Our customers run water treatment plants and want their DN100 lines opened and shut from the control room. We need a pneumatic butterfly valve for them, with valve and actuator delivered as one unit.

1. Volume is 5,000 a year, at a factory cost of €150 or less.
2. It fits between EN 1092 PN16 flanges: 220 mm across, with eight M16 bolts on a 180 mm circle, straddling the centre lines. Face to face is 52 mm (EN 558 series 20).
3. It carries water at up to 16 bar and 70 °C, and shuts tight against pressure from either side.
4. It stands in damp plant rooms that fall to -10 °C.
5. Plant air is 5 to 7 bar. At 5 bar it must still work against full line pressure.
6. Nothing need drive it to a safe position when the air fails, but a fitter must then be able to turn it with an ordinary spanner.
7. It makes 100 cycles a day for ten years.
8. The open and the shut position can each be set on site, by at least 4 degrees either way.
9. The actuator comes off while the valve stays in the line. The joint follows ISO 5211, size F07, so that other drives fit.
10. Air connections are two G1/4 ports 24 mm apart (NAMUR), for 8 mm tube. Position switches mount on top to VDI/VDE 3845, on the 80 x 30 mm pattern.
11. Pipes run in close rows. Keep the unit within 240 mm across the pipe, and within 340 mm from the pipe's axis to the top.
12. One fitter lifts it: 10 kg at most.
13. Our shop turns, mills, grinds, hones, cuts gears, broaches, welds, moulds and paints. Regular suppliers do forgings, castings of all kinds, extrusions, sheet metal, rubber, heat treatment, plating and standard parts.

---

**What the water and the air ask for**

At 16 bar the shut disc carries 1.6 MPa x 7,854 mm² (a 100 mm bore) = 12.6 kN. I put the seat's friction at about 39 N m and the stem bearings' at 10. With just over a quarter in hand the drive must give 62 N m, from 5 bar of air. The seat figure is an estimate to be tested.

Plant air can reach 7 bar. I size the drive for a stall at 8, since regulators creep. Each stroke ends in a stall, so 100 cycles a day for ten years means 365,000 full loads each way.

**Hanging the valve between the flanges**

A body with eight tapped lugs would hold either pipe alone, which nobody asks for. Lugs 35 mm across and 52 mm long add about 2.2 kg of iron and take the unit past 10 kg. I choose a plain ring clamped by the pipe's own bolts. Two slotted eyes, 22 x 31 mm, hang it on the upper pair.

The rubber liner wraps both faces and stands 1.5 mm proud of each. The flanges squeeze its 5.5 mm lips by 27%, so there are no loose gaskets.

The cost aim settles the body's metal. Stainless needs no paint, but roughly 4 kg of it at about €10 a kilo would eat a quarter of the budget. The liner keeps water off the body, so sand-cast ductile iron with epoxy will do.

**A disc that wipes rubber 365,000 times**

The disc is 101.5 mm across in a 100 mm seat. That is 0.75 mm into 5 mm of rubber, or 15%. The hub's flat ends press 1 mm into 8 mm lands round the stem holes. A coated iron disc is cheaper, but its coating would wear at the rim, so the disc is investment-cast 316 with a polished rim. EPDM suits hot water.

**One stem, held in**

A single stem runs through the disc into a blind boss, which needs no seal. The lower bush takes 12.6 kN x 67/130.5 = 6.5 kN, or 29 MPa on 15 x 15 mm. The stem's 15 mm foot bends at 6.45 kN x 17 mm / 327 mm³ = 335 MPa. 420 stainless, bought as quenched and tempered bar, yields at about 600.

A hexagon 16 mm across flats turns the disc. With the actuator off, line pressure pushes the stem out with 1.6 MPa x 253 mm² = 404 N. A 5 mm pin in the hub enters a blind hole in the stem and stops it. The pin's tip is free there, so it carries no torque.

**Torque inside 340 mm**

Two pistons with racks on opposite sides of one pinion give pressure x area x pitch diameter. With an 83 mm bore and 16 teeth of module 2, that is 0.5 MPa x 5,411 mm² x 32 mm = 87 N m at 5 bar. Less an estimated 16% for friction, 73 N m remain. A 75 mm bore would leave 59, which is too little.

A single piston saves parts, but for 62 N m it needs a 108 mm bore. The unit would then stand 332 mm high, which leaves only 8 mm of the height allowed, and the rack's thrust would fall on the pinion's bearings. Two racks balance each other.

At 8 bar the stall torque is 139 N m. If the disc jams, the stem's 14 mm square sees 138,500 / (0.208 x 13.86³) = 250 MPa in shear, or 433 equivalent, of 600. The rack teeth see 4,329 N / (44 x 2 x 0.47) = 105 MPa, against 160 for die-cast A380.

**Setting both ends from one side**

Screws through the end caps would limit only the outward stroke. Instead a cam on the pinion meets one of two M8 screws at each end of the travel. They stand 15 mm either side of the axis, so one turn of 1.25 mm shifts that end by roughly 5 degrees.

The stop force is 138.5 N m / 15 mm = 9.2 kN. It falls on the 27 mm² of screw tip that meets the cam: 340 MPa, of 450. The upper pinion bearing is a PTFE-lined bush. Even if it took all of that thrust, it would see 40 MPa, of 250.

**Air without outside pipes**

One port is drilled into the room between the pistons. The other meets a 4 mm gallery along the housing, and a notch in each cap lets that air into the end chambers.

This makes the housing one constant section, so I extrude it in 6063. A die casting would save some milling, but it needs a far dearer die at 5,000 a year, and its pores could leak into the bore. The housing is honed and hard anodised.

**The other pieces**

Caps and pistons are die cast, since there are 10,000 pistons and 5,000 caps of each hand a year. Acetal bands and guides keep the pistons off the bore. The pinion and cam are hardened C45, nickel plated. Bushes, O-rings, screws, circlip and push-in fittings are bought.

**A joint that opens above the flanges**

The joint is ISO 5211 F07, 165 mm above the pipe's axis. An M8 x 30 bolt drawn down from the 13 mm pad reaches 165 - 13 - 35.3 = 116.7 mm. The flange's edge is at 110, so the actuator comes off in the line.

**Order of assembly**

1. Press the two lower bushes into the body, then bond in the seat. Push in the disc, then the stem, and press in the pin. Add the stem's O-ring and top bush.
2. Press the upper bush into the housing. Hold the inner washer and cam inside and push the pinion up through them. Add the upper O-ring, washers and circlip.
3. Engage both racks together and wind them in by the pinion. This takes more than 33/16 rad, or 118 degrees, so the cam must turn past its stops with the screws out.
4. Fit the caps, stop screws and indicator. Set both units to shut, bolt them together and add the fittings.

**Check against the brief**

The model below still lacks two changes, to the indicator in point 6 and to the piston guides' pegs, and the unit can't be released without them.

1. Cost: not costed. The iron body, extruded housing and die castings serve it. Parts, tooling and labour must be priced against the €150 before release.
2. Flanges and length: met. The body is 52 mm, and the eyes lie on the 180 mm circle.
3. Tightness at 16 bar and 70 °C: to be tested from either side.
4. Damp and cold: to be tested. Outside metal is painted, anodised, plated or stainless.
5. Torque at 5 bar: 73 N m against 62 by calculation, to be tested.
6. Hand operation: not met by a spanner alone. The pinion has 14 mm flats, but the indicator, and any switch box above it, must come off first. The indicator's screw takes a 4 mm hexagon key. The indicator must lose the skirt that hides the flats, so that a spanner reaches them from the side. Its swing under a switch box's bracket has to be tried.
7. Life: to be tested. At 8 bar I estimate ±136 MPa at the piston's rack root, against a fatigue strength of 138, and 780 MPa in the cam, against about 855. At 7 bar both fall by an eighth. At 8 bar both margins are under a tenth, so these sections, and the stem's foot, need a full fatigue sum before release, and more metal if it fails.
8. Setting: met. Each screw can shift its end by 4.8 degrees either way, where 4 are asked, and the pistons then still clear the caps by 1.0 mm and each other by 1.3 mm.
9. Removable actuator on ISO 5211: met.
10. Ports and switch pattern: met, at 24 mm and 80 x 30 mm. The port threads are only 9.8 mm deep, which suits the 7.5 mm fittings chosen.
11. Room: met without a switch box, 208 mm of 240 across and 307 mm of 340 high.
12. Mass: met, 8.3 kg of 10.
13. Making: met by the trades listed, except that bonding the seat must still be placed with the shop or a supplier.

Three more weak spots stay open. The bonded seat can't be changed on site, so a worn one costs a valve. The buyer must be asked whether that will do. The racks are bare die-cast aluminium, and their wear is unproven. They must last the life test or get a harder coat. The piston guides sit on loose pegs and need grease to stay on during fitting. The pegs must be made to grip.

design.py (build123d, millimetres) builds the pieces and their assembly, and ends with product, the parts list, where each made piece names the folder of its shop programs. Its other words: bodies: what moves as one, the first standing still; joins: how the copies of a body hold; joints: a tree, each at 0 in the pose drawn; after: joints that move first; holds_by: the pair that keeps a setting, or hand, or load; flexible: thin and springy; stops: copies that meet at the end of a range; couples: gears, screws, belts and cables; order: each copy with the way it comes from, and how far; show: about six seconds of the product at work; stands: false if it is held, hung or bolted down; mounted: what a wall, door or bench holds; comes_out: pulls right out; yearly: how many are made in a year; spec: the ratings, loads, sizes and flows of such a product. Part 1 of 2:

FILE: design.py
from functools import cache
from math import acos, atan2, cos, degrees, pi, radians, tan

from build123d import *


SIDES = (1, -1)
AXIS_Z = 46
LEAD_IN, LEAD_ANGLE = 0.8, 30  # at each mouth that an O-ring enters

# Valve body, about the pipe axis
FACE_TO_FACE = 52  # EN 558 series 20, DN100
RING_D, BAND_D, BAND_BLEND, WEB_T = 143, 147.5, 6, 12
BODY_BORE, RECESS_D, RECESS_DEPTH = 110, 125, 4
KEY_Z, KEY_W, KEY_H = 12, 4, 2  # two ribs of the seat key into grooves in the bore
PAD_Y, PAD_T, PAD_W, PAD_H, PAD_R = 165, 13, 72, 70, 10
NECK_D, NECK_WEB_W, NECK_RIB_W, NECK_RIB_H = 32, 47, 13, 36
LABEL_W, LABEL_H, LABEL_Y = 27, 39, 109
BOSS_Y, BOSS_WEB_W, BOSS_RIB_W, BOSS_RIB_H = 100, 38, 12, 37
EYE_PCD, EYE_ANGLE, EYE_W, EYE_L = 180, 22.5, 22, 31  # M16 bolts of EN 1092 PN16 flanges
EYE_X, EYE_Y, EYE_R = 55, 97, 18
F07_PCD, BOLT_HOLE = 70, 9  # ISO 5211 F07
BOLTS = [(F07_PCD / 2 * cos(pi / 4) * a, F07_PCD / 2 * cos(pi / 4) * b) for a in SIDES for b in SIDES]
BOLT_SEAT, BOLT_SEAT_R = 16, 6  # milled washer seats begin this far from the stem
SAND_DRAFT = 2

# Stem bore, from the pad downward; each bushing is pressed home against a shoulder
TOP_BUSH, NECK_BUSH, BOSS_BUSH = (18, 22, 18), (18, 20, 20), (15, 17, 15)  # bore, outside, length
BUSH_GRIP, TOP_FLANGE = 0.04, (26, 2)
FLANGE_ROOM_D, FLANGE_ROOM_DEPTH = 32, 2.5  # wide enough to lever the top bushing out, and change the O-ring under it
GLAND_END, NECK_SEAT_END, BOSS_SEAT_END, STEM_RING_ROOM = 22, 108, 236, 3.5
BUSH_SEATS = [(TOP_BUSH[1], GLAND_END), (NECK_BUSH[1], NECK_SEAT_END), (BOSS_BUSH[1], BOSS_SEAT_END)]  # diameter, depth
BUSH_WAYS = [(20.5, NECK_SEAT_END - NECK_BUSH[2] - 0.5), (18.5, BOSS_SEAT_END - BOSS_BUSH[2] - 0.5), (15.5, BOSS_SEAT_END + 5)]

# Seat, disc and stem
SEAT_W, SEAT_BORE, SEAT_MOUTH, SEAT_LIP_D = 55, 100, 102, 124.5
LAND_Y, LAND_D, LAND_FOOT_D = 47, 35, 44
STEM_D, FOOT_D, STEM_PLAY, FOOT_TOP, STEM_END = NECK_BUSH[0], BOSS_BUSH[0], 0.06, 46.5, 73
SEAT_HOLES = [(1, STEM_D - 1), (-1, FOOT_D - 1)]  # side and diameter; they grip the stem
DISC_D, HUB_D, HUB_L, WING_ROOT_T, WING_RIM_T = 101.5, 28, 96, 10, 5  # rim and hub squeeze the rubber by 15 and 12%
RIM_R = 1.5  # every edge that wipes the seat is rounded and polished
HEX, HEX_PLAY, HEX_Y, FLATS_Y, FLATS_R = 16, 0.1, -15, -8, 5  # a hexagon in the hub's lower end drives the disc
SQUARE, SQUARE_PLAY, SQUARE_L, SQUARE_LEAD, STEM_TOP = 14, 0.14, 16, 1, 16  # ISO 5211 square
PIN_D, PIN_L, PIN_Y, PIN_TOP = 5, 16, 27, 20  # the pin carries no torque: it keeps the stem from blowing out
PIN_HOLE, KEEPER_D, KEEPER_DEPTH = PIN_D - 0.02, 5.5, 6  # tight in one wall of the hub, free in the stem

# Actuator housing, about the pinion axis
HOUSING_L, HOUSING_H, HALF_W, PORT_Z = 163, 112, 46, 57
FOOT_Z, FOOT_Y, PORT_FACE_Y, SHOULDER_Y, BACK_Z = 33, 11.5, 56.5, 100.5, 41
CROWN_Z, BELLY_W = 25, 40
BORE_D, BORE_Y = 83, 56
GALLERY_D, GALLERY_Y, GALLERY_Z = 4, 31, 40
PORT_X, PORT_Y, PORT_D, PORT_PITCH, PORT_THREAD, PORT_DEPTH = 12, 35, 13.157, 1.337, 9.8, 12  # NAMUR, G1/4
NAMUR_HOLES = [(-PORT_X, PORT_Y + 16), (0, PORT_Y + 16), (0, PORT_Y - 16), (PORT_X, PORT_Y - 16)]
AIRWAY_D, AIRWAYS = 4, [(-PORT_X, PORT_Y + 3.5, 35), (PORT_X, PORT_Y - 3.5, GALLERY_Z - 1)]  # x, y, floor
BRACKET_HOLES = [(40 * a, 15 * b) for a in SIDES for b in SIDES]  # VDI/VDE 3845, 80 x 30
STOP_X, STOP_Y, STOP_L, STOP_PITCH, NUT_H = 15, 87, 45, 1.25, 6.8  # a turn of a stop screw moves that end of the travel by nearly 5 degrees
STOP_RING_D, STOP_RING_DEPTH = 10.4, 1.1  # the nut crushes the O-ring until it fills this pocket and the screw's thread
CAP_SCREWS = [(BORE_Y + 37 * a, 33 * b) for a in SIDES for b in SIDES]
M5_DEPTH, M6_DEPTH, M8_DEPTH = 11, 18, 17.5
LOWER_BORE, SPOT_D, SPOT_Y = 40, 32, 98
UPPER_BUSH, UPPER_FLANGE = (20, 23, 11.5), (30, 1.5)  # it bears the side thrust of the stop screws
UPPER_D, UPPER_BORE = UPPER_BUSH[:2]

# End caps
CAP_RIM_T, CAP_PILLOW_T, CAP_H, CAP_BOSS_D, CAP_SEAT = 4, 8, 22.5, 82.5, 6.5
CAP_WALL = 4
PILLOW_FOOT = [(7, -HALF_W), (106, -HALF_W), (106, HALF_W), (70, HALF_W), (50, PORT_Z), (7, PORT_Z)]
PILLOW_CREST = [(12, -37), (99, -37), (99, 37), (70, 37), (50, 37), (12, 37)]
DIE_DRAFT = 2
CAP_SEAL_R, CAP_SEAL_LOOP, CAP_GROOVE_W, CAP_GROOVE_DEPTH = 43.6, 5, 2.5, 1.6

# Rack and pinion
MODULE, TEETH, SHIFT, PRESSURE_ANGLE, BACKLASH, RACK_W = 2, 16, 0.3, 20, 0.2, 44
PITCH_R, PITCH = MODULE * TEETH / 2, pi * MODULE
TIP_R, ROOT_R, RACK_LINE = PITCH_R + MODULE * (1 + SHIFT), PITCH_R - MODULE * (1.25 - SHIFT), PITCH_R + MODULE * SHIFT
TRAVEL = 90
STROKE, PISTON_AREA = PITCH_R * radians(TRAVEL), pi * BORE_D ** 2 / 4

# Piston, from the pinion axis outward with the valve shut
PISTON_D, HEAD_AT, HEAD_L, CROWN_T, PISTON_RIM_D = BORE_D - 0.6, 37, 17, 4, 68
RACK_END, RACK_GAPS, RACK_DRAFT = -33, range(-6, 3), 0.6
RACK_PLATE, RACK_WEB_T, RACK_FLANGE, RACK_RIB_Y, RACK_RIB_TOP = 22.5, 5.5, 33.5, 15, 30
RACK_CORNER, PLATE_ROOT_R, FLANGE_ROOT_R = 1.5, 4, 2.5  # wide roots, as the rack's load on the head reverses at every stroke
PISTON_GROOVE = (HEAD_AT + 10, 4.7, BORE_D - 6)  # start, width, root
BAND_GROOVE = (HEAD_AT + 2, 6.2, BORE_D - 3.2)
GUIDE_AT, GUIDE_L, GUIDE_W, GUIDE_SEAT, PEG_D, PEG_L, PEG_PITCH = -19, 24, 20, 37.9, 4, 2.5, 14
PLASTIC_PLAY = 0.2  # across a moulded piece that runs or slips in

# Pinion, from the mounting face upward
PINION_FOOT, JOURNAL_TOP, PINION_NECK_D, JOURNAL_PLAY, UPPER_PLAY = 0.8, 17, 25, 0.5, 0.06
PINION_TOP, TOP_D, TOP_STEP, TOP_LEAD = HOUSING_H + 20, 19, HOUSING_H, 1.5
SPANNER, SPANNER_L = 14, 10  # flats to turn the valve by hand
LOWER_SEAL_GROOVE, LOWER_BEARING_GROOVE = (3, 3.3, LOWER_BORE - 4), (8, 6.2, LOWER_BORE - 3)
SOCKET_DEPTH, SOCKET_DRILL_DEPTH = 16, 21
CAM_Y, CAM_T, CAM_R, CAM_FACE, CAM_REACH = 81, 8, 17.5, 15, 18  # with the stop screws out, the cam turns all round in the bore
CAM_SQUARE, CAM_KEY, CAM_PLAY = 20.5, 1.2, 0.2  # one corner of the square is cut back, so that the cam fits one way only
CAM_CORNER = 5  # the other corners are round: the stops' thrust would crack the cam from a sharp one
CAM_SEAT_TOP = CAM_Y + CAM_T - 0.3
WASHER_T, WASHER_D, SHIM_T, END_PLAY = 1.5, 30, 1, 0.5
UPPER_RING_ROOM = 2.5  # the upper O-ring goes in from outside, between the bearing and the outer washer's nose
BEARING_TOP = SPOT_Y - UPPER_FLANGE[1] + UPPER_BUSH[2]
CLIP_GROOVE = (HOUSING_H + WASHER_T + SHIM_T, 1.3, 18)  # DIN 471, 19
SLOT, TOP_HOLE_DEPTH = 4, 16  # VDI/VDE 3845 drive slot
INDICATOR_D, INDICATOR_H, INDICATOR_WALL = 42, 18, 2.5
COLLAR_D, COLLAR_H = 17.5, 10  # repeats the slot above the screw's head, at the 30 height of VDI/VDE 3845

UP = (Align.CENTER, Align.CENTER, Align.MIN)
DOWN = (Align.CENTER, Align.CENTER, Align.MAX)


def across(y):
    """A sketch plane square to the stem, facing the valve's boss, with x and z as its axes."""
    return Plane.XZ.offset(-y)


def make_ring(bore, outside, length):
    with BuildPart() as ring:
        Cylinder(outside / 2, length, align=UP)
        Cylinder(bore / 2, length, align=UP, mode=Mode.SUBTRACT)
    return ring.part


def groove(start, width, root):
    return Pos(0, 0, start) * make_ring(root, root + 12, width)


def drill(d, depth, angle=140):
    """The room that a drill leaves below z = 0."""
    with BuildPart() as hole:
        with BuildSketch(Plane.XZ):
            Polygon((0, 0), (0, -depth - d / 2 / tan(radians(angle / 2))), (d / 2, -depth), (d / 2, 0), align=None)
        revolve(axis=Axis.Z)
    return hole.part


def tapped(d, pitch, thread, depth):
    with BuildPart() as hole:
        add(drill(d - pitch, depth))
        Cylinder(d / 2, thread, align=DOWN)
    return hole.part


def lead_in(bore):
    with BuildPart() as mouth:
        Cone(bore / 2, bore / 2 + LEAD_IN, LEAD_IN / tan(radians(LEAD_ANGLE)), align=DOWN)
    return mouth.part


def mirrored(points):
    """The outline that these points and their images in the first axis make."""
    return points + [(u, -v) for u, v in reversed(points) if v]


def drafted_bar(width, height, draft=SAND_DRAFT):
    """The section of a cast bar that is widest at the parting line."""
    lean = height / 2 * tan(radians(draft))
    return mirrored([(width / 2 + lean, 0), (width / 2, height / 2), (-width / 2, height / 2), (-width / 2 - lean, 0)])


def arm_section(rib_w, rib_h, web_w=0):
    """The upper half of the neck or the boss: a barrel with a rib on top, and one on each side."""
    with BuildSketch() as section:
        Circle(NECK_D / 2)
        Polygon(*drafted_bar(rib_w, rib_h, 20), align=None)
        if web_w:
            Polygon(*drafted_bar(web_w, WEB_T), align=None)
        corners = section.vertices().filter_by(lambda v: abs(v.Y) > 1)
        fillet(corners.filter_by(lambda v: Vector(v).length > NECK_D / 2 + 0.1), 1.5)
        fillet(section.vertices().filter_by(lambda v: v in corners), 4)
        split(bisect_by=Plane.ZX)
    return section.sketch


def web_half():
    """The plate in the parting plane: the band round the ring, both eyes, and the boss's side ribs."""
    eye = Vector(0, EYE_PCD / 2 - 1).rotate(Axis.Z, -EYE_ANGLE)
    with BuildPart() as web:
        with BuildSketch() as plan:
            Circle(BAND_D / 2)
            Polygon((0, 0), (EYE_X, 0), (EYE_X, EYE_Y), (NECK_WEB_W / 2 - 0.5, LABEL_Y + 1), (NECK_WEB_W / 2 - 0.5, LABEL_Y + 12), (0, LABEL_Y + 12), align=None)
            fillet(plan.vertices().sort_by_distance((EYE_X, EYE_Y))[0], EYE_R)
            Polygon((0, 0), (0, -BOSS_Y - 2), (BOSS_WEB_W / 2, -BOSS_Y - 2), (BOSS_WEB_W / 2, 0), align=None)
            mirror(about=Plane.YZ)
            fillet([plan.vertices().sort_by_distance((s * x, y))[0] for s in SIDES for x, y in ((EYE_X, 50), (NECK_WEB_W / 2, LABEL_Y), (BOSS_WEB_W / 2, -BAND_D / 2))], 6)
        extrude(amount=WEB_T / 2, taper=SAND_DRAFT)
        with BuildSketch():
            with Locations(Location(eye, 90 - EYE_ANGLE), Location((-eye.X, eye.Y), 90 + EYE_ANGLE)):
                SlotOverall(EYE_L, EYE_W)
        extrude(amount=WEB_T / 2, taper=-SAND_DRAFT, mode=Mode.SUBTRACT)
        fillet(web.edges().group_by(Axis.Z)[-1], 1.2)
    return web.part


def neck_half(stock):
    """The pad, with stock on its face, and the neck that blends into its back."""
    x, z, back, lean = PAD_W / 2 - 1, PAD_H / 2, PAD_Y - PAD_T - 1, PAD_H * tan(radians(1.1))
    with BuildPart() as neck:
        with BuildSketch(across(PAD_Y + 5)) as face:
            with BuildLine():
                for s in SIDES:
                    ThreePointArc((s * x, -s * z), (s * (x + 2), 0), (s * x, s * z))
                    ThreePointArc((s * x, s * z), (0, s * (z - 1.5)), (-s * x, s * z))
            make_face()
            fillet(face.vertices(), PAD_R)
        extrude(amount=PAD_T + 10)
        with BuildSketch(Plane.YZ):
            Polygon((back, 0), (PAD_Y + stock + lean, 0), (PAD_Y + stock, PAD_H), (back + lean, PAD_H), align=None)
        extrude(amount=PAD_W, both=True, mode=Mode.INTERSECT)
        fillet(neck.faces().sort_by(Axis.Y)[0].edges().filter_by(lambda e: e.center().Z > 1), 1.5)
        with BuildSketch(across(back + 2)):
            add(arm_section(NECK_RIB_W, NECK_RIB_H, NECK_WEB_W))
        extrude(amount=back + 2 - LABEL_Y + 4)
        fillet(neck.edges(Select.NEW).filter_by(lambda e: e.center().Z > 1), 2.5)
    return neck.part


@cache
def body_casting(stock=0):
    """The body before it is machined, with stock on both faces and on the pad."""
    half, lean = FACE_TO_FACE / 2, tan(radians(SAND_DRAFT))
    with BuildPart() as label:
        with BuildSketch():
            RectangleRounded(LABEL_W + 1.5, LABEL_Y, 4, align=(Align.CENTER, Align.MIN))
        extrude(amount=LABEL_H / 2, taper=SAND_DRAFT)
        fillet(label.edges().group_by(Axis.Z)[-1], 2)
    with BuildPart() as body:
        Cone(RING_D / 2 + half * lean, RING_D / 2 - stock * lean, half + stock, align=UP)
        add(label.part)
        with BuildSketch(across(0)):
            add(arm_section(BOSS_RIB_W, BOSS_RIB_H))
        extrude(amount=BOSS_Y + 1)
        rim = body.faces().filter_by(GeomType.CONE).filter_by(lambda f: f.area > 1000)
        fillet([e for f in rim for e in f.edges() if 1 < e.center().Z < half - 1 and abs(e.center().X) < NECK_D], 2.5)
        with BuildSketch(across(LABEL_Y)):
            add(arm_section(NECK_RIB_W, NECK_RIB_H))
        extrude(amount=LABEL_Y)
        add([web_half(), neck_half(stock)])
        with Locations((0, 0, WEB_T / 2 - 1.5)):
            Cone(BAND_D / 2 - 0.3, RING_D / 2, BAND_BLEND, align=UP)
        with BuildSketch(Plane.YZ):
            Polygon((-BOSS_Y, 0), (NECK_D * lean - BOSS_Y, NECK_D), (-BOSS_Y - 5, NECK_D), (-BOSS_Y - 5, 0), align=None)
        extrude(amount=BOSS_WEB_W, both=True, mode=Mode.SUBTRACT)
        fillet(body.faces().sort_by(Axis.Y)[0].edges().filter_by(lambda e: e.center().Z > 1), 1.4)
        mirror(about=Plane.XY)
    return body.part


def make_body():
    with BuildPart() as body:
        add(body_casting())
        Cylinder(BODY_BORE / 2, FACE_TO_FACE, mode=Mode.SUBTRACT)
        for side in (Plane.XY, -Plane.XY):
            with Locations(side.offset(FACE_TO_FACE / 2)):
                Cylinder(RECESS_D / 2, RECESS_DEPTH, align=DOWN, mode=Mode.SUBTRACT)
            with Locations(side.offset(KEY_Z)):
                Cylinder(BODY_BORE / 2 + KEY_H, KEY_W, align=UP, mode=Mode.SUBTRACT)
            with BuildSketch(Plane.XY.offset(BOLT_SEAT * side.z_dir.Z)):
                with Locations([(s * (BOLT_SEAT + 15), PAD_Y - PAD_T - BOLT_SEAT_R) for s in (-1, 1)]):
                    SlotCenterToCenter(30, 2 * BOLT_SEAT_R)
            extrude(amount=PAD_H, dir=side.z_dir, mode=Mode.SUBTRACT)
        split(bisect_by=across(PAD_Y))
        with Locations(-across(PAD_Y)):
            for d, depth in BUSH_SEATS + BUSH_WAYS:
                add(drill(d, depth, 118), mode=Mode.SUBTRACT)
            Cylinder(FLANGE_ROOM_D / 2, FLANGE_ROOM_DEPTH, align=DOWN, mode=Mode.SUBTRACT)
            with Locations((0, 0, -FLANGE_ROOM_DEPTH)):
                add(lead_in(TOP_BUSH[1]), mode=Mode.SUBTRACT)
            with Locations(BOLTS):
                Cylinder(BOLT_HOLE / 2, PAD_T, align=DOWN, mode=Mode.SUBTRACT)
    return body.part


def make_seat():
    half, lip = SEAT_W / 2, FACE_TO_FACE / 2 - RECESS_DEPTH
    with BuildPart() as seat:
        with Locations(-across(LAND_Y), across(-LAND_Y)):
            Cone(LAND_D / 2, LAND_FOOT_D / 2, SEAT_MOUTH / 2 - LAND_Y, align=UP)
        Cylinder(BODY_BORE / 2 - 1, SEAT_W, mode=Mode.INTERSECT)
        with BuildSketch(Plane.XZ) as section:
            Polygon(*mirrored([(BODY_BORE / 2, lip), (SEAT_LIP_D / 2, lip), (SEAT_LIP_D / 2, half), (SEAT_MOUTH / 2, half), (SEAT_BORE / 2, 5)]), align=None)
            fillet(section.vertices().filter_by(lambda v: abs(v.Y) == half), 0.8)
        revolve(axis=Axis.Z)
        for side in (Plane.XY, -Plane.XY):
            with Locations(side.offset(KEY_Z)):
                add(make_ring(BODY_BORE - 2, BODY_BORE + 2 * KEY_H, KEY_W))
        for s, d in SEAT_HOLES:
            Cylinder(d / 2, RING_D, rotation=(-90 * s, 0, 0), align=UP, mode=Mode.SUBTRACT)
    return seat.part


def disc_blank(stock=0, inset=0):
    """Hub and wings inside the rim's sphere; with stock and inset, the bead of stock on the rim and the hub's ends."""
    with BuildPart() as disc:
        with BuildSketch(Plane.XZ) as section:
            Polygon(*mirrored([(DISC_D / 2 + 3, WING_RIM_T / 2 - inset), (0, WING_ROOT_T / 2 - inset), (-DISC_D / 2 - 3, WING_RIM_T / 2 - inset)]), align=None)
            Circle(HUB_D / 2 - inset)
            fillet(section.vertices().filter_by(lambda v: abs(v.X) < HUB_D / 2 and v.Y), 6 + inset)
        extrude(amount=HUB_L / 2 + stock, both=True)
        Sphere(DISC_D / 2 + stock, rotation=(90, 0, 0), mode=Mode.INTERSECT)
    return disc.part


def disc_casting():
    with BuildPart() as disc:
        add(disc_blank())
        rim = disc.faces().filter_by(GeomType.SPHERE) + disc.faces().filter_by(Plane.XZ)
        flanks = (disc.faces() - rim).edges()
        fillet(rim.edges().filter_by(lambda e: e in flanks), RIM_R)
    return disc.part


def hub_hexagon():
    with BuildSketch() as hole:
        RegularPolygon(HEX / 2, 6, major_radius=False)
        Circle(STEM_D / 2, mode=Mode.INTERSECT)
    return hole.sketch


def make_disc():
    with BuildPart() as disc:
        add(disc_casting())
        with BuildSketch(across(0)):
            add(hub_hexagon())
        extrude(amount=HUB_L, mode=Mode.SUBTRACT)
        with Locations(-across(HUB_L / 2)):
            add(drill(STEM_D, HUB_L / 2 - HEX_Y), mode=Mode.SUBTRACT)
        with Locations((0, PIN_Y)):
            Cylinder(PIN_HOLE / 2, HUB_D, align=UP, mode=Mode.SUBTRACT)
    return disc.part


def stem_profile():
    """Radius and height, from the foot to the drive end."""
    r, foot, top = (STEM_D - STEM_PLAY) / 2, (FOOT_D - STEM_PLAY) / 2, PAD_Y + STEM_TOP
    return [(foot - 1, -STEM_END), (foot, 2 - STEM_END), (foot, -FOOT_TOP), (r, 3 - FOOT_TOP), (r, top - 1.5), (r - 1.5, top)]


def make_stem():
    top = PAD_Y + STEM_TOP
    with BuildPart() as stem:
        with Locations((0, 0, top)):
            Box(SQUARE - SQUARE_PLAY, SQUARE - SQUARE_PLAY, SQUARE_L, align=DOWN)
        chamfer(stem.edges().group_by(Axis.Z)[-1], SQUARE_LEAD)
        with Locations((0, 0, top - SQUARE_L)):
            Cylinder(STEM_D, top + STEM_END, align=DOWN)
        with BuildSketch(Plane.XZ):
            Polygon((0, -STEM_END), *stem_profile(), (0, top), align=None)
        revolve(axis=Axis.Z, mode=Mode.INTERSECT)
        with BuildSketch([Plane.YZ.rotated((0, 0, 60 * k)) for k in range(6)]):
            with Locations(((HEX - HEX_PLAY) / 2, FLATS_Y)):
                RectangleRounded(3 * FLATS_R, STEM_END, FLATS_R, align=(Align.MIN, Align.MAX))
        extrude(amount=HEX / 2, both=True, mode=Mode.SUBTRACT)
        with Locations(across(-STEM_D / 2) * Pos(0, PIN_Y)):
            add(drill(KEEPER_D, KEEPER_DEPTH, 118), mode=Mode.SUBTRACT)
    return stem.part


def housing_outline():
    """The outside of the extrusion, as y and z."""
    crown = mirrored([(SHOULDER_Y, -CROWN_Z - 4), (HOUSING_H, -CROWN_Z)])
    front = [(SHOULDER_Y, HALF_W), (PORT_FACE_Y + 4, HALF_W), (PORT_FACE_Y, PORT_Z), (FOOT_Y, PORT_Z)]
    foot = mirrored([(FOOT_Y, FOOT_Z + 3), (0, FOOT_Z)])
    low, high = BORE_Y - BELLY_W / 2, BORE_Y + BELLY_W / 2
    back = [(FOOT_Y, -BACK_Z), (low - 6, -BACK_Z), (low, -HALF_W), (high, -HALF_W), (high + 6, -BACK_Z), (SHOULDER_Y, -BACK_Z)]
    with BuildSketch() as outline:
        Polygon(*crown, *front, *foot, *back, align=None)
        fillet(outline.vertices(), 2)
    return outline.sketch

def make_housing():
    with BuildPart() as housing:
        with BuildSketch(Plane.YZ):
            add(housing_outline())
            with Locations((BORE_Y, 0)):
                Circle(BORE_D / 2, mode=Mode.SUBTRACT)
            with Locations((GALLERY_Y, GALLERY_Z)):
                Circle(GALLERY_D / 2, mode=Mode.SUBTRACT)
        extrude(amount=HOUSING_L / 2, both=True)
        for s in SIDES:
            with Locations(Plane((s * HOUSING_L / 2, BORE_Y, 0), z_dir=(s, 0, 0))):
                add(lead_in(BORE_D), mode=Mode.SUBTRACT)
            with Locations([Plane((s * HOUSING_L / 2, y, z), z_dir=(s, 0, 0)) for y, z in CAP_SCREWS]):
                add(tapped(6, 1, M6_DEPTH - 2, M6_DEPTH), mode=Mode.SUBTRACT)
        with Locations(across(0)):
            Cylinder(LOWER_BORE / 2, BORE_Y, align=DOWN, mode=Mode.SUBTRACT)
            add(lead_in(LOWER_BORE), mode=Mode.SUBTRACT)
            Cylinder(SPOT_D / 2, SPOT_Y, align=DOWN, mode=Mode.SUBTRACT)
            Cylinder(UPPER_BORE / 2, HOUSING_H, align=DOWN, mode=Mode.SUBTRACT)
            with Locations(BOLTS):
                add(tapped(8, 1.25, M8_DEPTH - 2, M8_DEPTH), mode=Mode.SUBTRACT)
        with Locations(-across(HOUSING_H)):
            add(lead_in(UPPER_BORE), mode=Mode.SUBTRACT)
        with Locations([Plane((x, HOUSING_H, z), z_dir=(0, 1, 0)) for x, z in BRACKET_HOLES]):
            add(tapped(5, 0.8, M5_DEPTH - 2, M5_DEPTH), mode=Mode.SUBTRACT)
        with Locations([(x, y, PORT_Z) for x, y in NAMUR_HOLES]):
            add(tapped(5, 0.8, M5_DEPTH - 2, M5_DEPTH), mode=Mode.SUBTRACT)
        with Locations((-PORT_X, PORT_Y, PORT_Z), (PORT_X, PORT_Y, PORT_Z)):
            Cylinder(PORT_D / 2, PORT_THREAD, align=DOWN, mode=Mode.SUBTRACT)
            Cylinder((PORT_D - PORT_PITCH) / 2, PORT_DEPTH, align=DOWN, mode=Mode.SUBTRACT)
        for x, y, floor in AIRWAYS:
            with Locations((x, y, PORT_Z)):
                add(drill(AIRWAY_D, PORT_Z - floor), mode=Mode.SUBTRACT)
        with Locations((-STOP_X, STOP_Y, HALF_W), (STOP_X, STOP_Y, HALF_W)):
            CounterBoreHole(4, STOP_RING_D / 2, STOP_RING_DEPTH, HALF_W)
    return housing.part


def cap_seal_path():
    """The middle of the cap's seal, as y and z: round the bore, with a loop round the gallery."""
    with BuildSketch() as path:
        with Locations((BORE_Y, 0)):
            Circle(CAP_SEAL_R)
        with Locations((GALLERY_Y, GALLERY_Z)):
            Circle(CAP_SEAL_LOOP)
        fillet(path.vertices().sort_by_distance((GALLERY_Y, GALLERY_Z))[:2], 4)
    return path.sketch


@cache
def cap_casting(stock=0):
    """The right cap as cast, with stock on its joint face at x = 0."""
    with BuildPart() as flange:
        with BuildSketch(Plane.YZ.offset(-stock)):
            add(housing_outline())
        extrude(amount=CAP_H, taper=DIE_DRAFT)
    with BuildPart() as cap:
        for x, outline in ((CAP_RIM_T, PILLOW_FOOT), (CAP_PILLOW_T, PILLOW_CREST)):
            with BuildSketch(Plane.YZ.offset(x)):
                Polygon(*outline, align=None)
        loft(ruled=True)
        with Locations(Plane.YZ.offset(CAP_RIM_T)):
            Box(3 * HOUSING_H, 3 * PORT_Z, CAP_RIM_T + 2, align=DOWN)
        add(flange.part, mode=Mode.INTERSECT)
        with BuildSketch(Plane.YZ):
            with Locations((BORE_Y, 0)):
                Circle(CAP_BOSS_D / 2)
        extrude(amount=CAP_H, taper=DIE_DRAFT)
        fillet(cap.edges(Select.NEW).filter_by(lambda e: e.center().X > 1), 1)
        fillet(cap.edges().group_by(Axis.X)[-1], 2.5)
        with BuildPart(mode=Mode.SUBTRACT) as room:
            with BuildSketch(Plane.YZ.offset(-1)):
                with Locations((BORE_Y, 0)):
                    Circle(CAP_BOSS_D / 2 - CAP_WALL + 0.5)
            extrude(amount=CAP_H - CAP_WALL + 1, taper=DIE_DRAFT + 1)
            fillet(room.edges().group_by(Axis.X)[-1], 2)
            with BuildSketch(Plane.YZ.offset(-1)):
                SlotCenterPoint((GALLERY_Y + 5, GALLERY_Z - 8), (GALLERY_Y, GALLERY_Z), GALLERY_D + 1)
            extrude(amount=4, taper=6)
            fillet(room.edges().filter_by_position(Axis.X, 2.9, 3.1).filter_by(lambda e: (e.center() - Vector(3, BORE_Y)).length > CAP_BOSS_D / 2 - CAP_WALL + 1), 0.8)
        with Locations([Plane((CAP_SEAT, y, z), z_dir=(1, 0, 0)) for y, z in CAP_SCREWS]):
            Cone(5.6, 6.1, 5, align=UP, mode=Mode.SUBTRACT)
    return cap.part


def make_right_cap():
    with BuildPart() as cap:
        add(cap_casting())
        with BuildSketch(Plane.YZ):
            add(offset(cap_seal_path(), CAP_GROOVE_W / 2, mode=Mode.PRIVATE))
            add(offset(cap_seal_path(), -CAP_GROOVE_W / 2, mode=Mode.PRIVATE), mode=Mode.SUBTRACT)
        extrude(amount=CAP_GROOVE_DEPTH, mode=Mode.SUBTRACT)
        with Locations([Plane((CAP_SEAT, y, z), z_dir=(1, 0, 0)) for y, z in CAP_SCREWS]):
            Hole(3.3)
    return cap.part


def make_left_cap():
    return mirror(make_right_cap(), Plane.YZ)


def make_cap_seal():
    path = (Plane.YZ * cap_seal_path()).wire()
    with BuildPart() as seal:
        with BuildSketch(Plane(path @ 0, z_dir=path % 0)):
            Circle(1)
        sweep(path=path)
    return seal.part


@cache
def piston_casting(stock=0):
    """Head and ribbed I-section rack as cast, with stock on the rim; the rack lies on the +x side."""
    tip, rim, outward = RACK_LINE - MODULE - 0.2, PISTON_D / 2, (Align.MIN, Align.CENTER)
    with BuildPart() as piston:
        with Locations((0, 0, HEAD_AT)):
            Cylinder(rim + FLANGE_ROOT_R, HEAD_L, align=UP)
        for start, end, width, root in ((tip, RACK_PLATE, RACK_W, PLATE_ROOT_R), (RACK_FLANGE, GUIDE_SEAT + 1.2, GUIDE_W + 1, FLANGE_ROOT_R)):
            with BuildSketch(Plane.XY.offset(HEAD_AT)):
                with Locations((start, 0)):
                    RectangleRounded(end - start, width, RACK_CORNER, align=outward)
            extrude(amount=HEAD_AT - RACK_END, dir=(0, 0, -1), taper=RACK_DRAFT)
            fillet(piston.faces().filter_by(Plane.XY).sort_by(Axis.Z)[-2].inner_wires().sort_by(Axis.X)[-1].edges(), root)
        with BuildSketch(Plane.XY.offset(HEAD_AT)):
            with Locations((RACK_LINE, 0)):
                Rectangle(GUIDE_SEAT - RACK_LINE, RACK_WEB_T, align=outward)
            with Locations([(RACK_LINE, s * RACK_RIB_Y) for s in SIDES]):
                RectangleRounded(RACK_RIB_TOP - RACK_LINE, RACK_WEB_T, RACK_CORNER, align=outward)
        extrude(amount=HEAD_AT - RACK_END, dir=(0, 0, -1), taper=RACK_DRAFT)
        fillet(piston.edges(Select.NEW).filter_by(lambda e: e.center().Z > RACK_END + 1), RACK_CORNER)
        with BuildSketch(Plane.XZ):
            Polygon((0, RACK_END), (rim, RACK_END), (rim + stock, HEAD_AT - FLANGE_ROOT_R), (rim + 2 * stock, HEAD_AT + HEAD_L), (0, HEAD_AT + HEAD_L), align=None)
        revolve(axis=Axis.Z, mode=Mode.INTERSECT)
        with BuildSketch(Plane.XY.offset(HEAD_AT + HEAD_L)) as pockets:
            Circle(PISTON_RIM_D / 2)
            Circle(10, mode=Mode.SUBTRACT)
            with PolarLocations(0, 3, angular_range=180):
                Rectangle(3, PISTON_D, mode=Mode.SUBTRACT)
            fillet(pockets.vertices(), 3)
            Circle(7)
        extrude(amount=HEAD_L - CROWN_T, dir=(0, 0, -1), taper=DIE_DRAFT + 1, mode=Mode.SUBTRACT)
        fillet(piston.edges().filter_by_position(Axis.Z, HEAD_AT + CROWN_T - 0.1, HEAD_AT + CROWN_T + 0.1), 1.2)
    return piston.part


def make_piston():
    lean, gap = tan(radians(PRESSURE_ANGLE)), PITCH / 4 + BACKLASH / 2
    with BuildPart() as piston:
        add(piston_casting())
        chamfer(piston.edges().filter_by(GeomType.CIRCLE).group_by(SortBy.RADIUS)[-1].sort_by(Axis.Z)[-1], 0.5)
        add([groove(*PISTON_GROOVE), groove(*BAND_GROOVE)], mode=Mode.SUBTRACT)
        with BuildSketch(Plane.XZ):
            with Locations([(RACK_LINE, (k + 0.5) * PITCH) for k in RACK_GAPS]):
                Polygon(*mirrored([(1.25 * MODULE, gap - 1.25 * MODULE * lean), (-1.5 * MODULE, gap + 1.5 * MODULE * lean)]), align=None)
        extrude(amount=RACK_W, both=True, mode=Mode.SUBTRACT)
        with Locations(Plane((GUIDE_SEAT, 0, GUIDE_AT), x_dir=(0, 0, 1), z_dir=(1, 0, 0))):
            Box(GUIDE_L + 6, RACK_W, 3, align=UP, mode=Mode.SUBTRACT)
            with GridLocations(PEG_PITCH, 0, 2, 1):
                add(drill(PEG_D, PEG_L + 0.3), mode=Mode.SUBTRACT)
    return piston.part


def make_guide():
    with BuildPart() as guide:
        with BuildSketch():
            Rectangle(GUIDE_L, GUIDE_W)
        extrude(amount=4, taper=1)
        with Locations((0, 0, -GUIDE_SEAT)):
            Cylinder((BORE_D - PLASTIC_PLAY) / 2, 2 * GUIDE_L, rotation=(0, 90, 0), mode=Mode.INTERSECT)
        with GridLocations(PEG_PITCH, 0, 2, 1):
            Cylinder((PEG_D - PLASTIC_PLAY) / 2, PEG_L, align=DOWN)
        chamfer(guide.edges().group_by(Axis.Z)[0], 0.3)
    return guide.part


def make_split_ring(seat, bore):
    """An acetal bearing ring that is sprung into this groove and runs in this bore."""
    _, width, root = seat
    with BuildPart() as ring:
        add(make_ring(root, bore - PLASTIC_PLAY, width - PLASTIC_PLAY))
        Box(bore, max(1.5, bore / 25), 2 * width, align=(Align.MIN, Align.CENTER, Align.CENTER), mode=Mode.SUBTRACT)
    return ring.part


def make_piston_band():
    return make_split_ring(BAND_GROOVE, BORE_D)


def make_lower_bearing():
    return make_split_ring(LOWER_BEARING_GROOVE, LOWER_BORE)


def pinion_section():
    alpha = radians(PRESSURE_ANGLE)
    base = PITCH_R * cos(alpha)
    half = (PITCH / 4 + SHIFT * MODULE * tan(alpha)) / PITCH_R + tan(alpha) - alpha
    flank = [Vector(r, 0).rotate(Axis.Z, degrees(half - tan(acos(base / r)) + acos(base / r))) for r in (base + (TIP_R - base) * (k / 5) ** 2 for k in range(6))]
    foot = Vector(ROOT_R - 0.3, 0).rotate(Axis.Z, degrees(half) + 1.2)
    with BuildSketch() as tooth:
        with BuildLine():
            Spline(flank)
            Polyline(flank[0], foot, (0, 0))
            mirror(about=Plane.XZ)
            ThreePointArc(flank[-1], (TIP_R, 0), (flank[-1].X, -flank[-1].Y))
        make_face()
    with BuildSketch() as section:
        Circle(ROOT_R)
        with PolarLocations(0, TEETH, start_angle=180 / TEETH):
            add(tooth.sketch)
    return section.sketch


def socket_section():
    """ISO 5211 double square."""
    with BuildSketch() as star:
        Rectangle(SQUARE, SQUARE)
        Rectangle(SQUARE, SQUARE, rotation=45)
    return star.sketch


def cam_square(play=0):
    with BuildSketch() as square:
        with Locations(Vector(-CAM_KEY / 2, 0).rotate(Axis.Z, 45)):
            Rectangle(PINION_NECK_D - CAM_KEY + play, PINION_NECK_D + play, rotation=45)
        RectangleRounded(CAM_SQUARE + play, CAM_SQUARE + play, CAM_CORNER + play / 2, mode=Mode.INTERSECT)
    return square.sketch


def pinion_profile():
    """Diameter and height, from the top to the foot."""
    upper, lower = UPPER_D - UPPER_PLAY, LOWER_BORE - JOURNAL_PLAY
    return [(TOP_D - 1, PINION_TOP), (TOP_D, PINION_TOP - 0.5), (TOP_D, TOP_STEP + TOP_LEAD), (upper, TOP_STEP), (upper, CAM_SEAT_TOP),
            (PINION_NECK_D - 1, CAM_SEAT_TOP), (PINION_NECK_D, CAM_SEAT_TOP - 0.5), (PINION_NECK_D, JOURNAL_TOP),
            (lower - 1, JOURNAL_TOP), (lower, JOURNAL_TOP - 0.5), (lower, PINION_FOOT + 0.5), (lower - 1, PINION_FOOT)]


def make_pinion():
    with BuildPart() as pinion:
        with BuildSketch(Plane.XZ):
            Polygon((0, PINION_TOP), *[(d / 2, z) for d, z in pinion_profile()], (0, PINION_FOOT), align=None)
        revolve(axis=Axis.Z)
        with BuildSketch(Plane.XY.offset(BORE_Y)):
            add(pinion_section())
        extrude(amount=RACK_W / 2, both=True)
        add([groove(*g) for g in (LOWER_SEAL_GROOVE, LOWER_BEARING_GROOVE, CLIP_GROOVE)], mode=Mode.SUBTRACT)
        with BuildSketch(Plane.XY.offset(CAM_Y)):
            Circle(PINION_NECK_D)
            add(cam_square(), mode=Mode.SUBTRACT)
        extrude(amount=CAM_T, mode=Mode.SUBTRACT)
        with BuildSketch(Plane.XY.offset(PINION_FOOT)):
            add(socket_section())
        extrude(amount=SOCKET_DEPTH, mode=Mode.SUBTRACT)
        with Locations(-Plane.XY.offset(PINION_FOOT)):
            add(drill(SQUARE, SOCKET_DRILL_DEPTH), mode=Mode.SUBTRACT)
        with Locations((0, 0, PINION_TOP)):
            Box(UPPER_D, SLOT, SLOT, align=DOWN, mode=Mode.SUBTRACT)
            with GridLocations(0, SPANNER + 4, 1, 2):
                Box(UPPER_D, 4, SPANNER_L, align=DOWN, mode=Mode.SUBTRACT)
            add(tapped(6, 1, TOP_HOLE_DEPTH - 2, TOP_HOLE_DEPTH), mode=Mode.SUBTRACT)
    return pinion.part


def cam_outline():
    """A hub with two arms; each arm's face meets one stop screw."""
    heel = Vector(CAM_REACH, -7)
    touch = degrees(atan2(heel.Y, heel.X) + acos(CAM_R / heel.length))
    with BuildSketch() as outline:
        Circle(CAM_R)
        Polygon((0, 0), (0, -CAM_FACE), (CAM_REACH, -CAM_FACE), heel, Vector(CAM_R, 0).rotate(Axis.Z, touch), align=None)
        fillet(outline.vertices().group_by(Axis.X)[-1], 0.8)
        fillet(outline.vertices().sort_by_distance((CAM_R / 2, -CAM_FACE))[0], 9)
        split(bisect_by=Plane((0, 0, 0), z_dir=(1, -1, 0)))
        mirror(about=Plane((0, 0, 0), z_dir=(1, -1, 0)))
    return outline.sketch


def make_cam():
    with BuildPart() as cam:
        with BuildSketch():
            add(cam_outline())
            add(cam_square(CAM_PLAY), mode=Mode.SUBTRACT)
        extrude(amount=CAM_T)
    return cam.part


def make_inner_washer():
    return make_ring(UPPER_D + PLASTIC_PLAY, 26, SPOT_Y - UPPER_FLANGE[1] - CAM_Y - CAM_T - END_PLAY)


def make_outer_washer():
    with BuildPart() as washer:
        Cylinder(WASHER_D / 2, WASHER_T, align=UP)
        Cylinder((UPPER_BORE - PLASTIC_PLAY) / 2, HOUSING_H - BEARING_TOP - UPPER_RING_ROOM, align=DOWN)
        Hole((UPPER_D + PLASTIC_PLAY) / 2)
    return washer.part


def make_indicator():
    """A cup whose underside sits on the pinion's top at z = 0; the rib points along the disc."""
    with BuildPart() as indicator:
        with Locations((0, 0, INDICATOR_WALL)):
            Cone(INDICATOR_D / 2, INDICATOR_D / 2 - 0.5, INDICATOR_H, align=DOWN)
        fillet(indicator.edges().group_by(Axis.Z)[-1], 1.5)
        Cone(INDICATOR_D / 2 - INDICATOR_WALL, INDICATOR_D / 2 - INDICATOR_WALL - 0.5, INDICATOR_H - INDICATOR_WALL, align=DOWN, mode=Mode.SUBTRACT)
        with Locations((0, 0, -3)):
            add(make_ring(TOP_D + 0.3, TOP_D + 3.3, 3))
        with BuildSketch():
            with GridLocations(14.5, 0, 2, 1):
                Rectangle(7, SLOT - PLASTIC_PLAY)
        extrude(amount=-3, mode=Mode.ADD)
        with BuildSketch(Plane.XY.offset(INDICATOR_WALL)):
            Polygon(*mirrored([(INDICATOR_D / 2 - 3, 0.6), (12.5, 0.9)]), align=None)
            mirror(about=Plane.YZ)
        extrude(amount=1.5, taper=3)
        with BuildSketch(Plane.XY.offset(INDICATOR_WALL)):
            Circle(COLLAR_D / 2)
            Circle(COLLAR_D / 2 - INDICATOR_WALL, mode=Mode.SUBTRACT)
        extrude(amount=COLLAR_H - INDICATOR_WALL, taper=1)
        with BuildSketch(Plane.XY.offset(COLLAR_H - SLOT)):
            Rectangle(COLLAR_D + 2, SLOT)
        extrude(amount=SLOT, taper=-1, mode=Mode.SUBTRACT)
        Hole(3.2)
    return indicator.part


# Bought parts


def hexagon(flats, height, both_ends=True):
    with BuildPart() as prism:
        with BuildSketch():
            RegularPolygon(flats / 2, 6, major_radius=False)
        extrude(amount=height)
        with BuildSketch(Plane.XZ):
            r = flats / 2
            Polygon((0, 0), (r if both_ends else r + 1.3, 0), (r + 1.3, 0.9), (r + 1.3, height - 0.9), (r, height), (0, height), align=None)
        revolve(axis=Axis.Z, mode=Mode.INTERSECT)
    return prism.part


def shank(d, length):
    with BuildPart() as rod:
        Cylinder(d / 2, length, align=DOWN)
        chamfer(rod.edges().group_by(Axis.Z)[0], 0.6)
    return rod.part


def make_hex_bolt(length):
    with BuildPart() as bolt:
        add([hexagon(13, 5.3), shank(8, length)])
    return bolt.part


def make_nut():
    with BuildPart() as nut:
        add(hexagon(13, NUT_H))
        Hole(4)
    return nut.part


def make_socket_screw(length, head_d, head_h, key, crown):
    with BuildPart() as screw:
        Cylinder(head_d / 2, head_h, align=UP)
        fillet(screw.edges().group_by(Axis.Z)[-1], crown)
        add(shank(6, length))
        with BuildSketch(Plane.XY.offset(head_h)):
            RegularPolygon(key / 2, 6, major_radius=False)
        extrude(amount=-0.55 * head_h, mode=Mode.SUBTRACT)
    return screw.part


def make_spring_washer():
    with BuildPart() as washer:
        add(make_ring(8.1, 14.8, 2))
        Box(8, 0.6, 6, align=(Align.MIN, Align.CENTER, Align.CENTER), mode=Mode.SUBTRACT)
    return washer.part


def make_circlip():
    with BuildPart() as clip:
        with BuildSketch():
            with Locations((-0.6, 0)):
                Circle(10.9)
            with Locations((10.5, 2.8), (10.5, -2.8)):
                Circle(2.1)
                Circle(1, mode=Mode.SUBTRACT)
            Circle(CLIP_GROOVE[2] / 2, mode=Mode.SUBTRACT)
            Rectangle(15, 1.6, align=(Align.MIN, Align.CENTER), mode=Mode.SUBTRACT)
        extrude(amount=1.2)
    return clip.part


def make_bushing(size, flange=None):
    """As pressed in, with its flange at z = 0."""
    bore, outside, length = size
    with BuildPart() as bushing:
        Cylinder((outside + BUSH_GRIP) / 2, length, align=UP)
        chamfer(bushing.edges().group_by(Axis.Z)[-1], 0.3)
        if flange:
            Cylinder(flange[0] / 2, flange[1], align=UP)
        Hole(bore / 2)
    return bushing.part


def make_pin():
    with BuildPart() as pin:
        Cylinder(PIN_D / 2, PIN_L, align=UP)
        chamfer(pin.edges().filter_by(GeomType.CIRCLE), 0.5)
    return pin.part


def make_o_ring(bore, cord):
    with BuildPart() as ring:
        Torus((bore + cord) / 2, cord / 2)
    return ring.part


def make_fitting():
    with BuildPart() as fitting:
        add([hexagon(14, 8, False), shank(PORT_D, 7.5)])
        Cylinder(6.8, 11, align=UP)
        fillet(fitting.edges().group_by(Axis.Z)[-1], 1)
        with Locations((0, 0, 8.7)):
            Torus(7, 0.65, mode=Mode.SUBTRACT)
        with Locations((0, 0, 11)):
            CounterBoreHole(3, 5.25, 6.5)
        with Locations((0, 0, 4.5)):
            Cylinder(5.75, 2.5, align=UP, mode=Mode.SUBTRACT)
    return fitting.part


def make_release_sleeve():
    with BuildPart() as sleeve:
        Cylinder(5.2, 7.3, align=UP)
        Cone(5.2, 5.7, 2, align=UP)
        with Locations((0, 0, 7.3)):
            Cylinder(7.6, 1.7, align=UP)
        fillet(sleeve.edges().group_by(Axis.Z)[-1], 0.6)
        Hole(4.1)
    return sleeve.part


def on_stem(y, x=0, z=0):
    """A place along the stem, with the piece's z toward the indicator."""
    return Location((x, y, AXIS_Z + z), (-90, 0, 0))


def in_bore(side, along=0):
    """A place in the cylinder, with the piece's z outward and its x toward that piston's rack."""
    return Plane((side * along, BORE_Y, AXIS_Z), x_dir=(0, 0, side), z_dir=(side, 0, 0)).location


def middle(seat):
    return seat[0] + seat[1] / 2


if __name__ == "__main__":
    valve, actuator, flip = Location((0, -PAD_Y, AXIS_Z)), Location((0, 0, AXIS_Z)), Rotation(180, 0, 0)
    piston, band, guide, seal = make_piston(), make_piston_band(), make_guide(), make_cap_seal()
    cap_screw, bolt, stop_screw = make_socket_screw(20, 10, 6, 5, 0.6), make_hex_bolt(30), make_hex_bolt(STOP_L)
    assembly = Compound(children=[
        valve * make_body(),  # Body-1
        valve * make_seat(),  # Seat-1
        valve * make_disc(),  # Disc-1
        on_stem(-PAD_Y) * make_stem(),  # Stem-1
        valve * Pos(0, PIN_Y, PIN_TOP - PIN_L) * make_pin(),  # Disc pin-1

        on_stem(TOP_FLANGE[1] - FLANGE_ROOM_DEPTH) * flip * make_bushing(TOP_BUSH, TOP_FLANGE),  # Top bushing-1
        on_stem(NECK_BUSH[2] - NECK_SEAT_END) * flip * make_bushing(NECK_BUSH),  # Neck bushing-1
        on_stem(BOSS_BUSH[2] - BOSS_SEAT_END) * flip * make_bushing(BOSS_BUSH),  # Boss bushing-1
        on_stem(STEM_RING_ROOM / 2 - GLAND_END) * make_o_ring(17.5, 2.5),  # Stem O-ring-1
        actuator * make_housing(),  # Housing-1
        actuator * Pos(HOUSING_L / 2, 0) * make_right_cap(),  # Right cap-1
        actuator * Pos(-HOUSING_L / 2, 0) * make_left_cap(),  # Left cap-1
        *[actuator * Pos(s * (HOUSING_L + CAP_GROOVE_DEPTH) / 2, 0) * seal for s in SIDES],  # Cap O-ring
        *[Location((s * (HOUSING_L / 2 + CAP_SEAT), y, AXIS_Z + z), (0, 90 * s, 0)) * cap_screw for s in SIDES for y, z in CAP_SCREWS],  # Cap screw
        *[in_bore(s) * piston for s in SIDES],  # Piston
        *[in_bore(s, middle(PISTON_GROOVE)) * make_o_ring(77, 3.5) for s in SIDES],  # Piston O-ring
        *[in_bore(s, BAND_GROOVE[0] + 0.1) * band for s in SIDES],  # Piston band
        *[in_bore(s, GUIDE_AT) * Location((GUIDE_SEAT, 0, 0), (0, 90, 0)) * guide for s in SIDES],  # Piston guide
        on_stem(0) * make_pinion(),  # Pinion-1
        on_stem(LOWER_BEARING_GROOVE[0] + 0.1) * make_lower_bearing(),  # Lower bearing-1
        on_stem(SPOT_Y - UPPER_FLANGE[1]) * make_bushing(UPPER_BUSH, UPPER_FLANGE),  # Upper bearing-1
        on_stem(middle(LOWER_SEAL_GROOVE)) * make_o_ring(35.5, 2.5),  # Lower O-ring-1
        on_stem(BEARING_TOP + UPPER_RING_ROOM / 2) * make_o_ring(20, 1.8),  # Upper O-ring-1
        on_stem(CAM_Y) * make_cam(),  # Stop cam-1
        on_stem(CAM_Y + CAM_T) * make_inner_washer(),  # Inner washer-1
        on_stem(HOUSING_H) * make_outer_washer(),  # Outer washer-1
        on_stem(HOUSING_H + WASHER_T) * make_ring(TOP_D, 26, SHIM_T),  # Thrust washer-1
        on_stem(CLIP_GROOVE[0]) * make_circlip(),  # Circlip-1
        on_stem(PINION_TOP) * make_indicator(),  # Indicator-1
        on_stem(PINION_TOP + INDICATOR_WALL) * make_socket_screw(12, 10.5, 3.3, 4, 2.6),  # Indicator screw-1
        *[actuator * Pos(s * STOP_X, STOP_Y, CAM_FACE + STOP_L) * stop_screw for s in SIDES],  # Stop screw
        *[actuator * Pos(s * STOP_X, STOP_Y, HALF_W) * make_nut() for s in SIDES],  # Lock nut
        *[actuator * Pos(s * STOP_X, STOP_Y, HALF_W - STOP_RING_DEPTH / 2) * make_o_ring(7.5, 1.5) for s in SIDES],  # Stop O-ring
        *[actuator * Pos(s * PORT_X, PORT_Y, PORT_Z) * make_fitting() for s in SIDES],  # Fitting
        *[actuator * Pos(s * PORT_X, PORT_Y, PORT_Z + 5) * make_release_sleeve() for s in SIDES],  # Release sleeve
        *[on_stem(-PAD_T, x, z) * flip * make_ring(8.4, 16, 1.6) for x, z in BOLTS],  # Washer
        *[on_stem(-PAD_T - 1.6, x, z) * flip * make_spring_washer() for x, z in BOLTS],  # Spring washer
        *[on_stem(-PAD_T - 3.6, x, z) * flip * bolt for x, z in BOLTS],  # Mounting bolt
    ])


def copies(name, *numbers):
    return [f"{name}-{n}" for n in numbers]


def made(name, material, finish, **more):
    return {name: {"folder": name.lower().replace(" ", "_"), "material": material, "finish": finish, **more}}


def o_ring(size, rubber="rubber NBR"):
    return {"bought": f"ORING {size}", "material": rubber, "finish": "black rubber"}


def bush(kind, size, material="phosphor bronze", finish="bronze"):
    return {"bought": f"{kind} {'x'.join(map(str, size))}", "material": material, "finish": finish}


def piston_set(n):
    return [f"{name}-{n}" for name in ("Piston", "Piston O-ring", "Piston band", "Piston guide")]


def on_stop(side, *ends):
    """A joint on a stop screw's thread; its ends are in mm outward."""
    return {"type": "screw", "pitch": STOP_PITCH, "at": [side * STOP_X, STOP_Y, AXIS_Z + HALF_W], "axis": [0, 0, 1], "range": [360 * end / STOP_PITCH for end in ends]}


ENDS = ((1, 1, "shut"), (2, -1, "open"))  # each stop screw's copy, side and end of the travel
GREY = "#cdd0d0 paint"
FITTING = "push-in fitting for 8 mm tube, R1/4 taper thread with sealant, 10 bar"
product = {
    "name": "Pneumatic wafer butterfly valve DN100",
    "yearly": 5000,
    "pieces": {
        **made("Body", "ductile iron", GREY),
        **made("Seat", "rubber EPDM", "black rubber"),
        **made("Disc", "stainless steel 316", "stainless steel"),
        **made("Stem", "stainless steel 420", "stainless steel"),
        **made("Housing", "aluminium 6063-T6", "#a4a5a7 anodised aluminium",
               threads=[{"male": False, "d": 8, "pitch": STOP_PITCH, "from": [s * STOP_X, STOP_Y, HALF_W], "to": [s * STOP_X, STOP_Y, CAM_FACE]} for s in SIDES]),
        **made("Right cap", "aluminium A380", GREY),
        **made("Left cap", "aluminium A380", GREY),
        **made("Piston", "aluminium A380", "aluminium"),
        **made("Piston band", "acetal (POM)", "white plastic", flexible=True),
        **made("Piston guide", "acetal (POM)", "white plastic"),
        **made("Pinion", "steel C45", "nickel"),
        **made("Lower bearing", "acetal (POM)", "white plastic", flexible=True),
        **made("Stop cam", "steel C45", "nickel"),
        **made("Inner washer", "acetal (POM)", "white plastic"),
        **made("Outer washer", "acetal (POM)", "white plastic"),
        **made("Indicator", "ABS", "#f5d800 plastic"),
        "Disc pin": {"bought": f"ISO2338 {PIN_D}x{PIN_L}", "material": "stainless steel 316", "finish": "stainless steel"},
        "Top bushing": bush("flanged sintered bronze bush", TOP_BUSH, "sintered bronze"),
        "Neck bushing": bush("PTFE-lined bronze bush ISO 3547", NECK_BUSH),
        "Boss bushing": bush("PTFE-lined bronze bush ISO 3547", BOSS_BUSH),
        "Upper bearing": bush("flanged PTFE-lined steel bush ISO 3547", UPPER_BUSH, "steel DC01", "tin"),
        "Stem O-ring": o_ring("17.5x2.5", "rubber EPDM"),
        "Piston O-ring": o_ring("77x3.5"),
        "Lower O-ring": o_ring("35.5x2.5"),
        "Upper O-ring": o_ring("20x1.8"),
        "Stop O-ring": o_ring("7.5x1.5"),
        "Cap O-ring": {"bought": "O-ring 88.5x2, laid in the cap's groove", "material": "rubber NBR", "finish": "black rubber"},
        "Thrust washer": {"bought": "shim ring DIN 988 19x26x1", "material": "stainless steel 304", "finish": "stainless steel"},
        "Circlip": {"bought": "circlip DIN 471 19x1.2", "material": "stainless spring steel 301", "finish": "stainless steel", "flexible": True},
        "Spring washer": {"bought": "spring washer DIN 127 M8", "material": "stainless spring steel 301", "finish": "stainless steel"},
        **{name: {"bought": size, "material": "stainless steel 304", "finish": "stainless steel"} for name, size in (
            ("Cap screw", "ISO4762 M6x20"), ("Indicator screw", "ISO7380 M6x12 with nylon patch"), ("Stop screw", f"ISO4017 M8x{STOP_L}"),
            ("Lock nut", "ISO4032 M8"), ("Washer", "ISO7089 M8"), ("Mounting bolt", "ISO4017 M8x30"))},
        "Fitting": {"bought": FITTING, "material": "brass C360", "finish": "nickel",
                    "threads": [{"male": True, "d": PORT_D, "pitch": PORT_PITCH, "from": [0, 0, 0], "to": [0, 0, -7.5]}]},  # the thread tapers 1 in 16
        "Release sleeve": {"bought": FITTING, "material": "acetal (POM)", "finish": "white plastic"},
    },
    "bodies": {
        "frame": ["Body-1"],
        "shaft": ["Pinion-1", "Lower bearing-1", "Lower O-ring-1", "Stop cam-1", "Inner washer-1", "Thrust washer-1",
                  "Circlip-1", "Indicator-1", "Indicator screw-1", "Stem-1", "Disc-1", "Disc pin-1"],
        "right piston": piston_set(1),
        "left piston": piston_set(2),
        **{f"{end} {body}": [f"{name}-{n}"] for n, s, end in ENDS for body, name in (("stop", "Stop screw"), ("nut", "Lock nut"))},
    },
    "joins": [
        *[[f"{place} bushing-1", "Body-1", "press"] for place in ("Top", "Neck", "Boss")],
        ["Upper bearing-1", "Housing-1", "press"],
        ["Seat-1", "Body-1", "glue"],  # keyed and bonded, with a mandrel through the stem holes; the pipe's flanges also clamp its lips
        ["Circlip-1", "Pinion-1", "snap"],
        ["Disc pin-1", "Disc-1", "press"],
    ],
    "joints": [
        {"name": "disc", "type": "hinge", "on": "frame", "moves": "shaft", "at": [0, 0, AXIS_Z], "axis": [0, 1, 0], "range": [0, TRAVEL],
         "holds_by": ["Seat-1", "Disc-1"]},  # against the flow it is the air that holds the cam on its stop
        {"name": "right stroke", "type": "slide", "on": "frame", "moves": "right piston", "at": [HEAD_AT, BORE_Y, AXIS_Z], "axis": [1, 0, 0], "range": [0, STROKE]},
        {"name": "left stroke", "type": "slide", "on": "frame", "moves": "left piston", "at": [-HEAD_AT, BORE_Y, AXIS_Z], "axis": [-1, 0, 0], "range": [0, STROKE]},
        *[{"name": f"{end} setting", "on": "frame", "moves": f"{end} stop", **on_stop(s, -STOP_PITCH, STOP_L), "comes_out": True,
           "after": {f"{end} lock": 360, "disc": TRAVEL / 2}, "holds_by": [f"Lock nut-{n}", "Housing-1"]} for n, s, end in ENDS],
        *[{"name": f"{end} lock", "on": f"{end} stop", "moves": f"{end} nut", **on_stop(s, 0, CAM_FACE + STOP_L - HALF_W - NUT_H)} for n, s, end in ENDS],
    ],
    "couples": [  # listed from the pinion, though the pistons drive it
        {"follows": "right stroke", "drive": "disc", "ratio": STROKE / TRAVEL, "between": ["Piston-1", "Pinion-1"]},
        {"follows": "left stroke", "drive": "disc", "ratio": STROKE / TRAVEL, "between": ["Piston-2", "Pinion-1"]},
    ],
    "stops": [
        {"joint": "disc", "at": 0, "between": ["Stop cam-1", "Stop screw-1"]},
        {"joint": "disc", "at": TRAVEL, "between": ["Stop cam-1", "Stop screw-2"]},
    ],
    "order": [
        {"put": ["Body-1"]},
        {"put": ["Boss bushing-1"], "from": [0, 1, 0], "travel": BOSS_SEAT_END},
        {"put": ["Neck bushing-1"], "from": [0, 1, 0], "travel": NECK_SEAT_END},
        {"put": ["Seat-1"], "from": [0, 0, 1], "travel": 60},  # folded to pass its lip through the bore
        {"put": ["Disc-1"], "from": [0, 0, 1], "travel": 50},
        {"put": ["Stem-1"], "from": [0, 1, 0], "travel": 260},
        {"put": ["Disc pin-1"], "from": [0, 0, 1], "travel": 50},
        {"put": ["Stem O-ring-1"], "from": [0, 1, 0], "travel": 45},
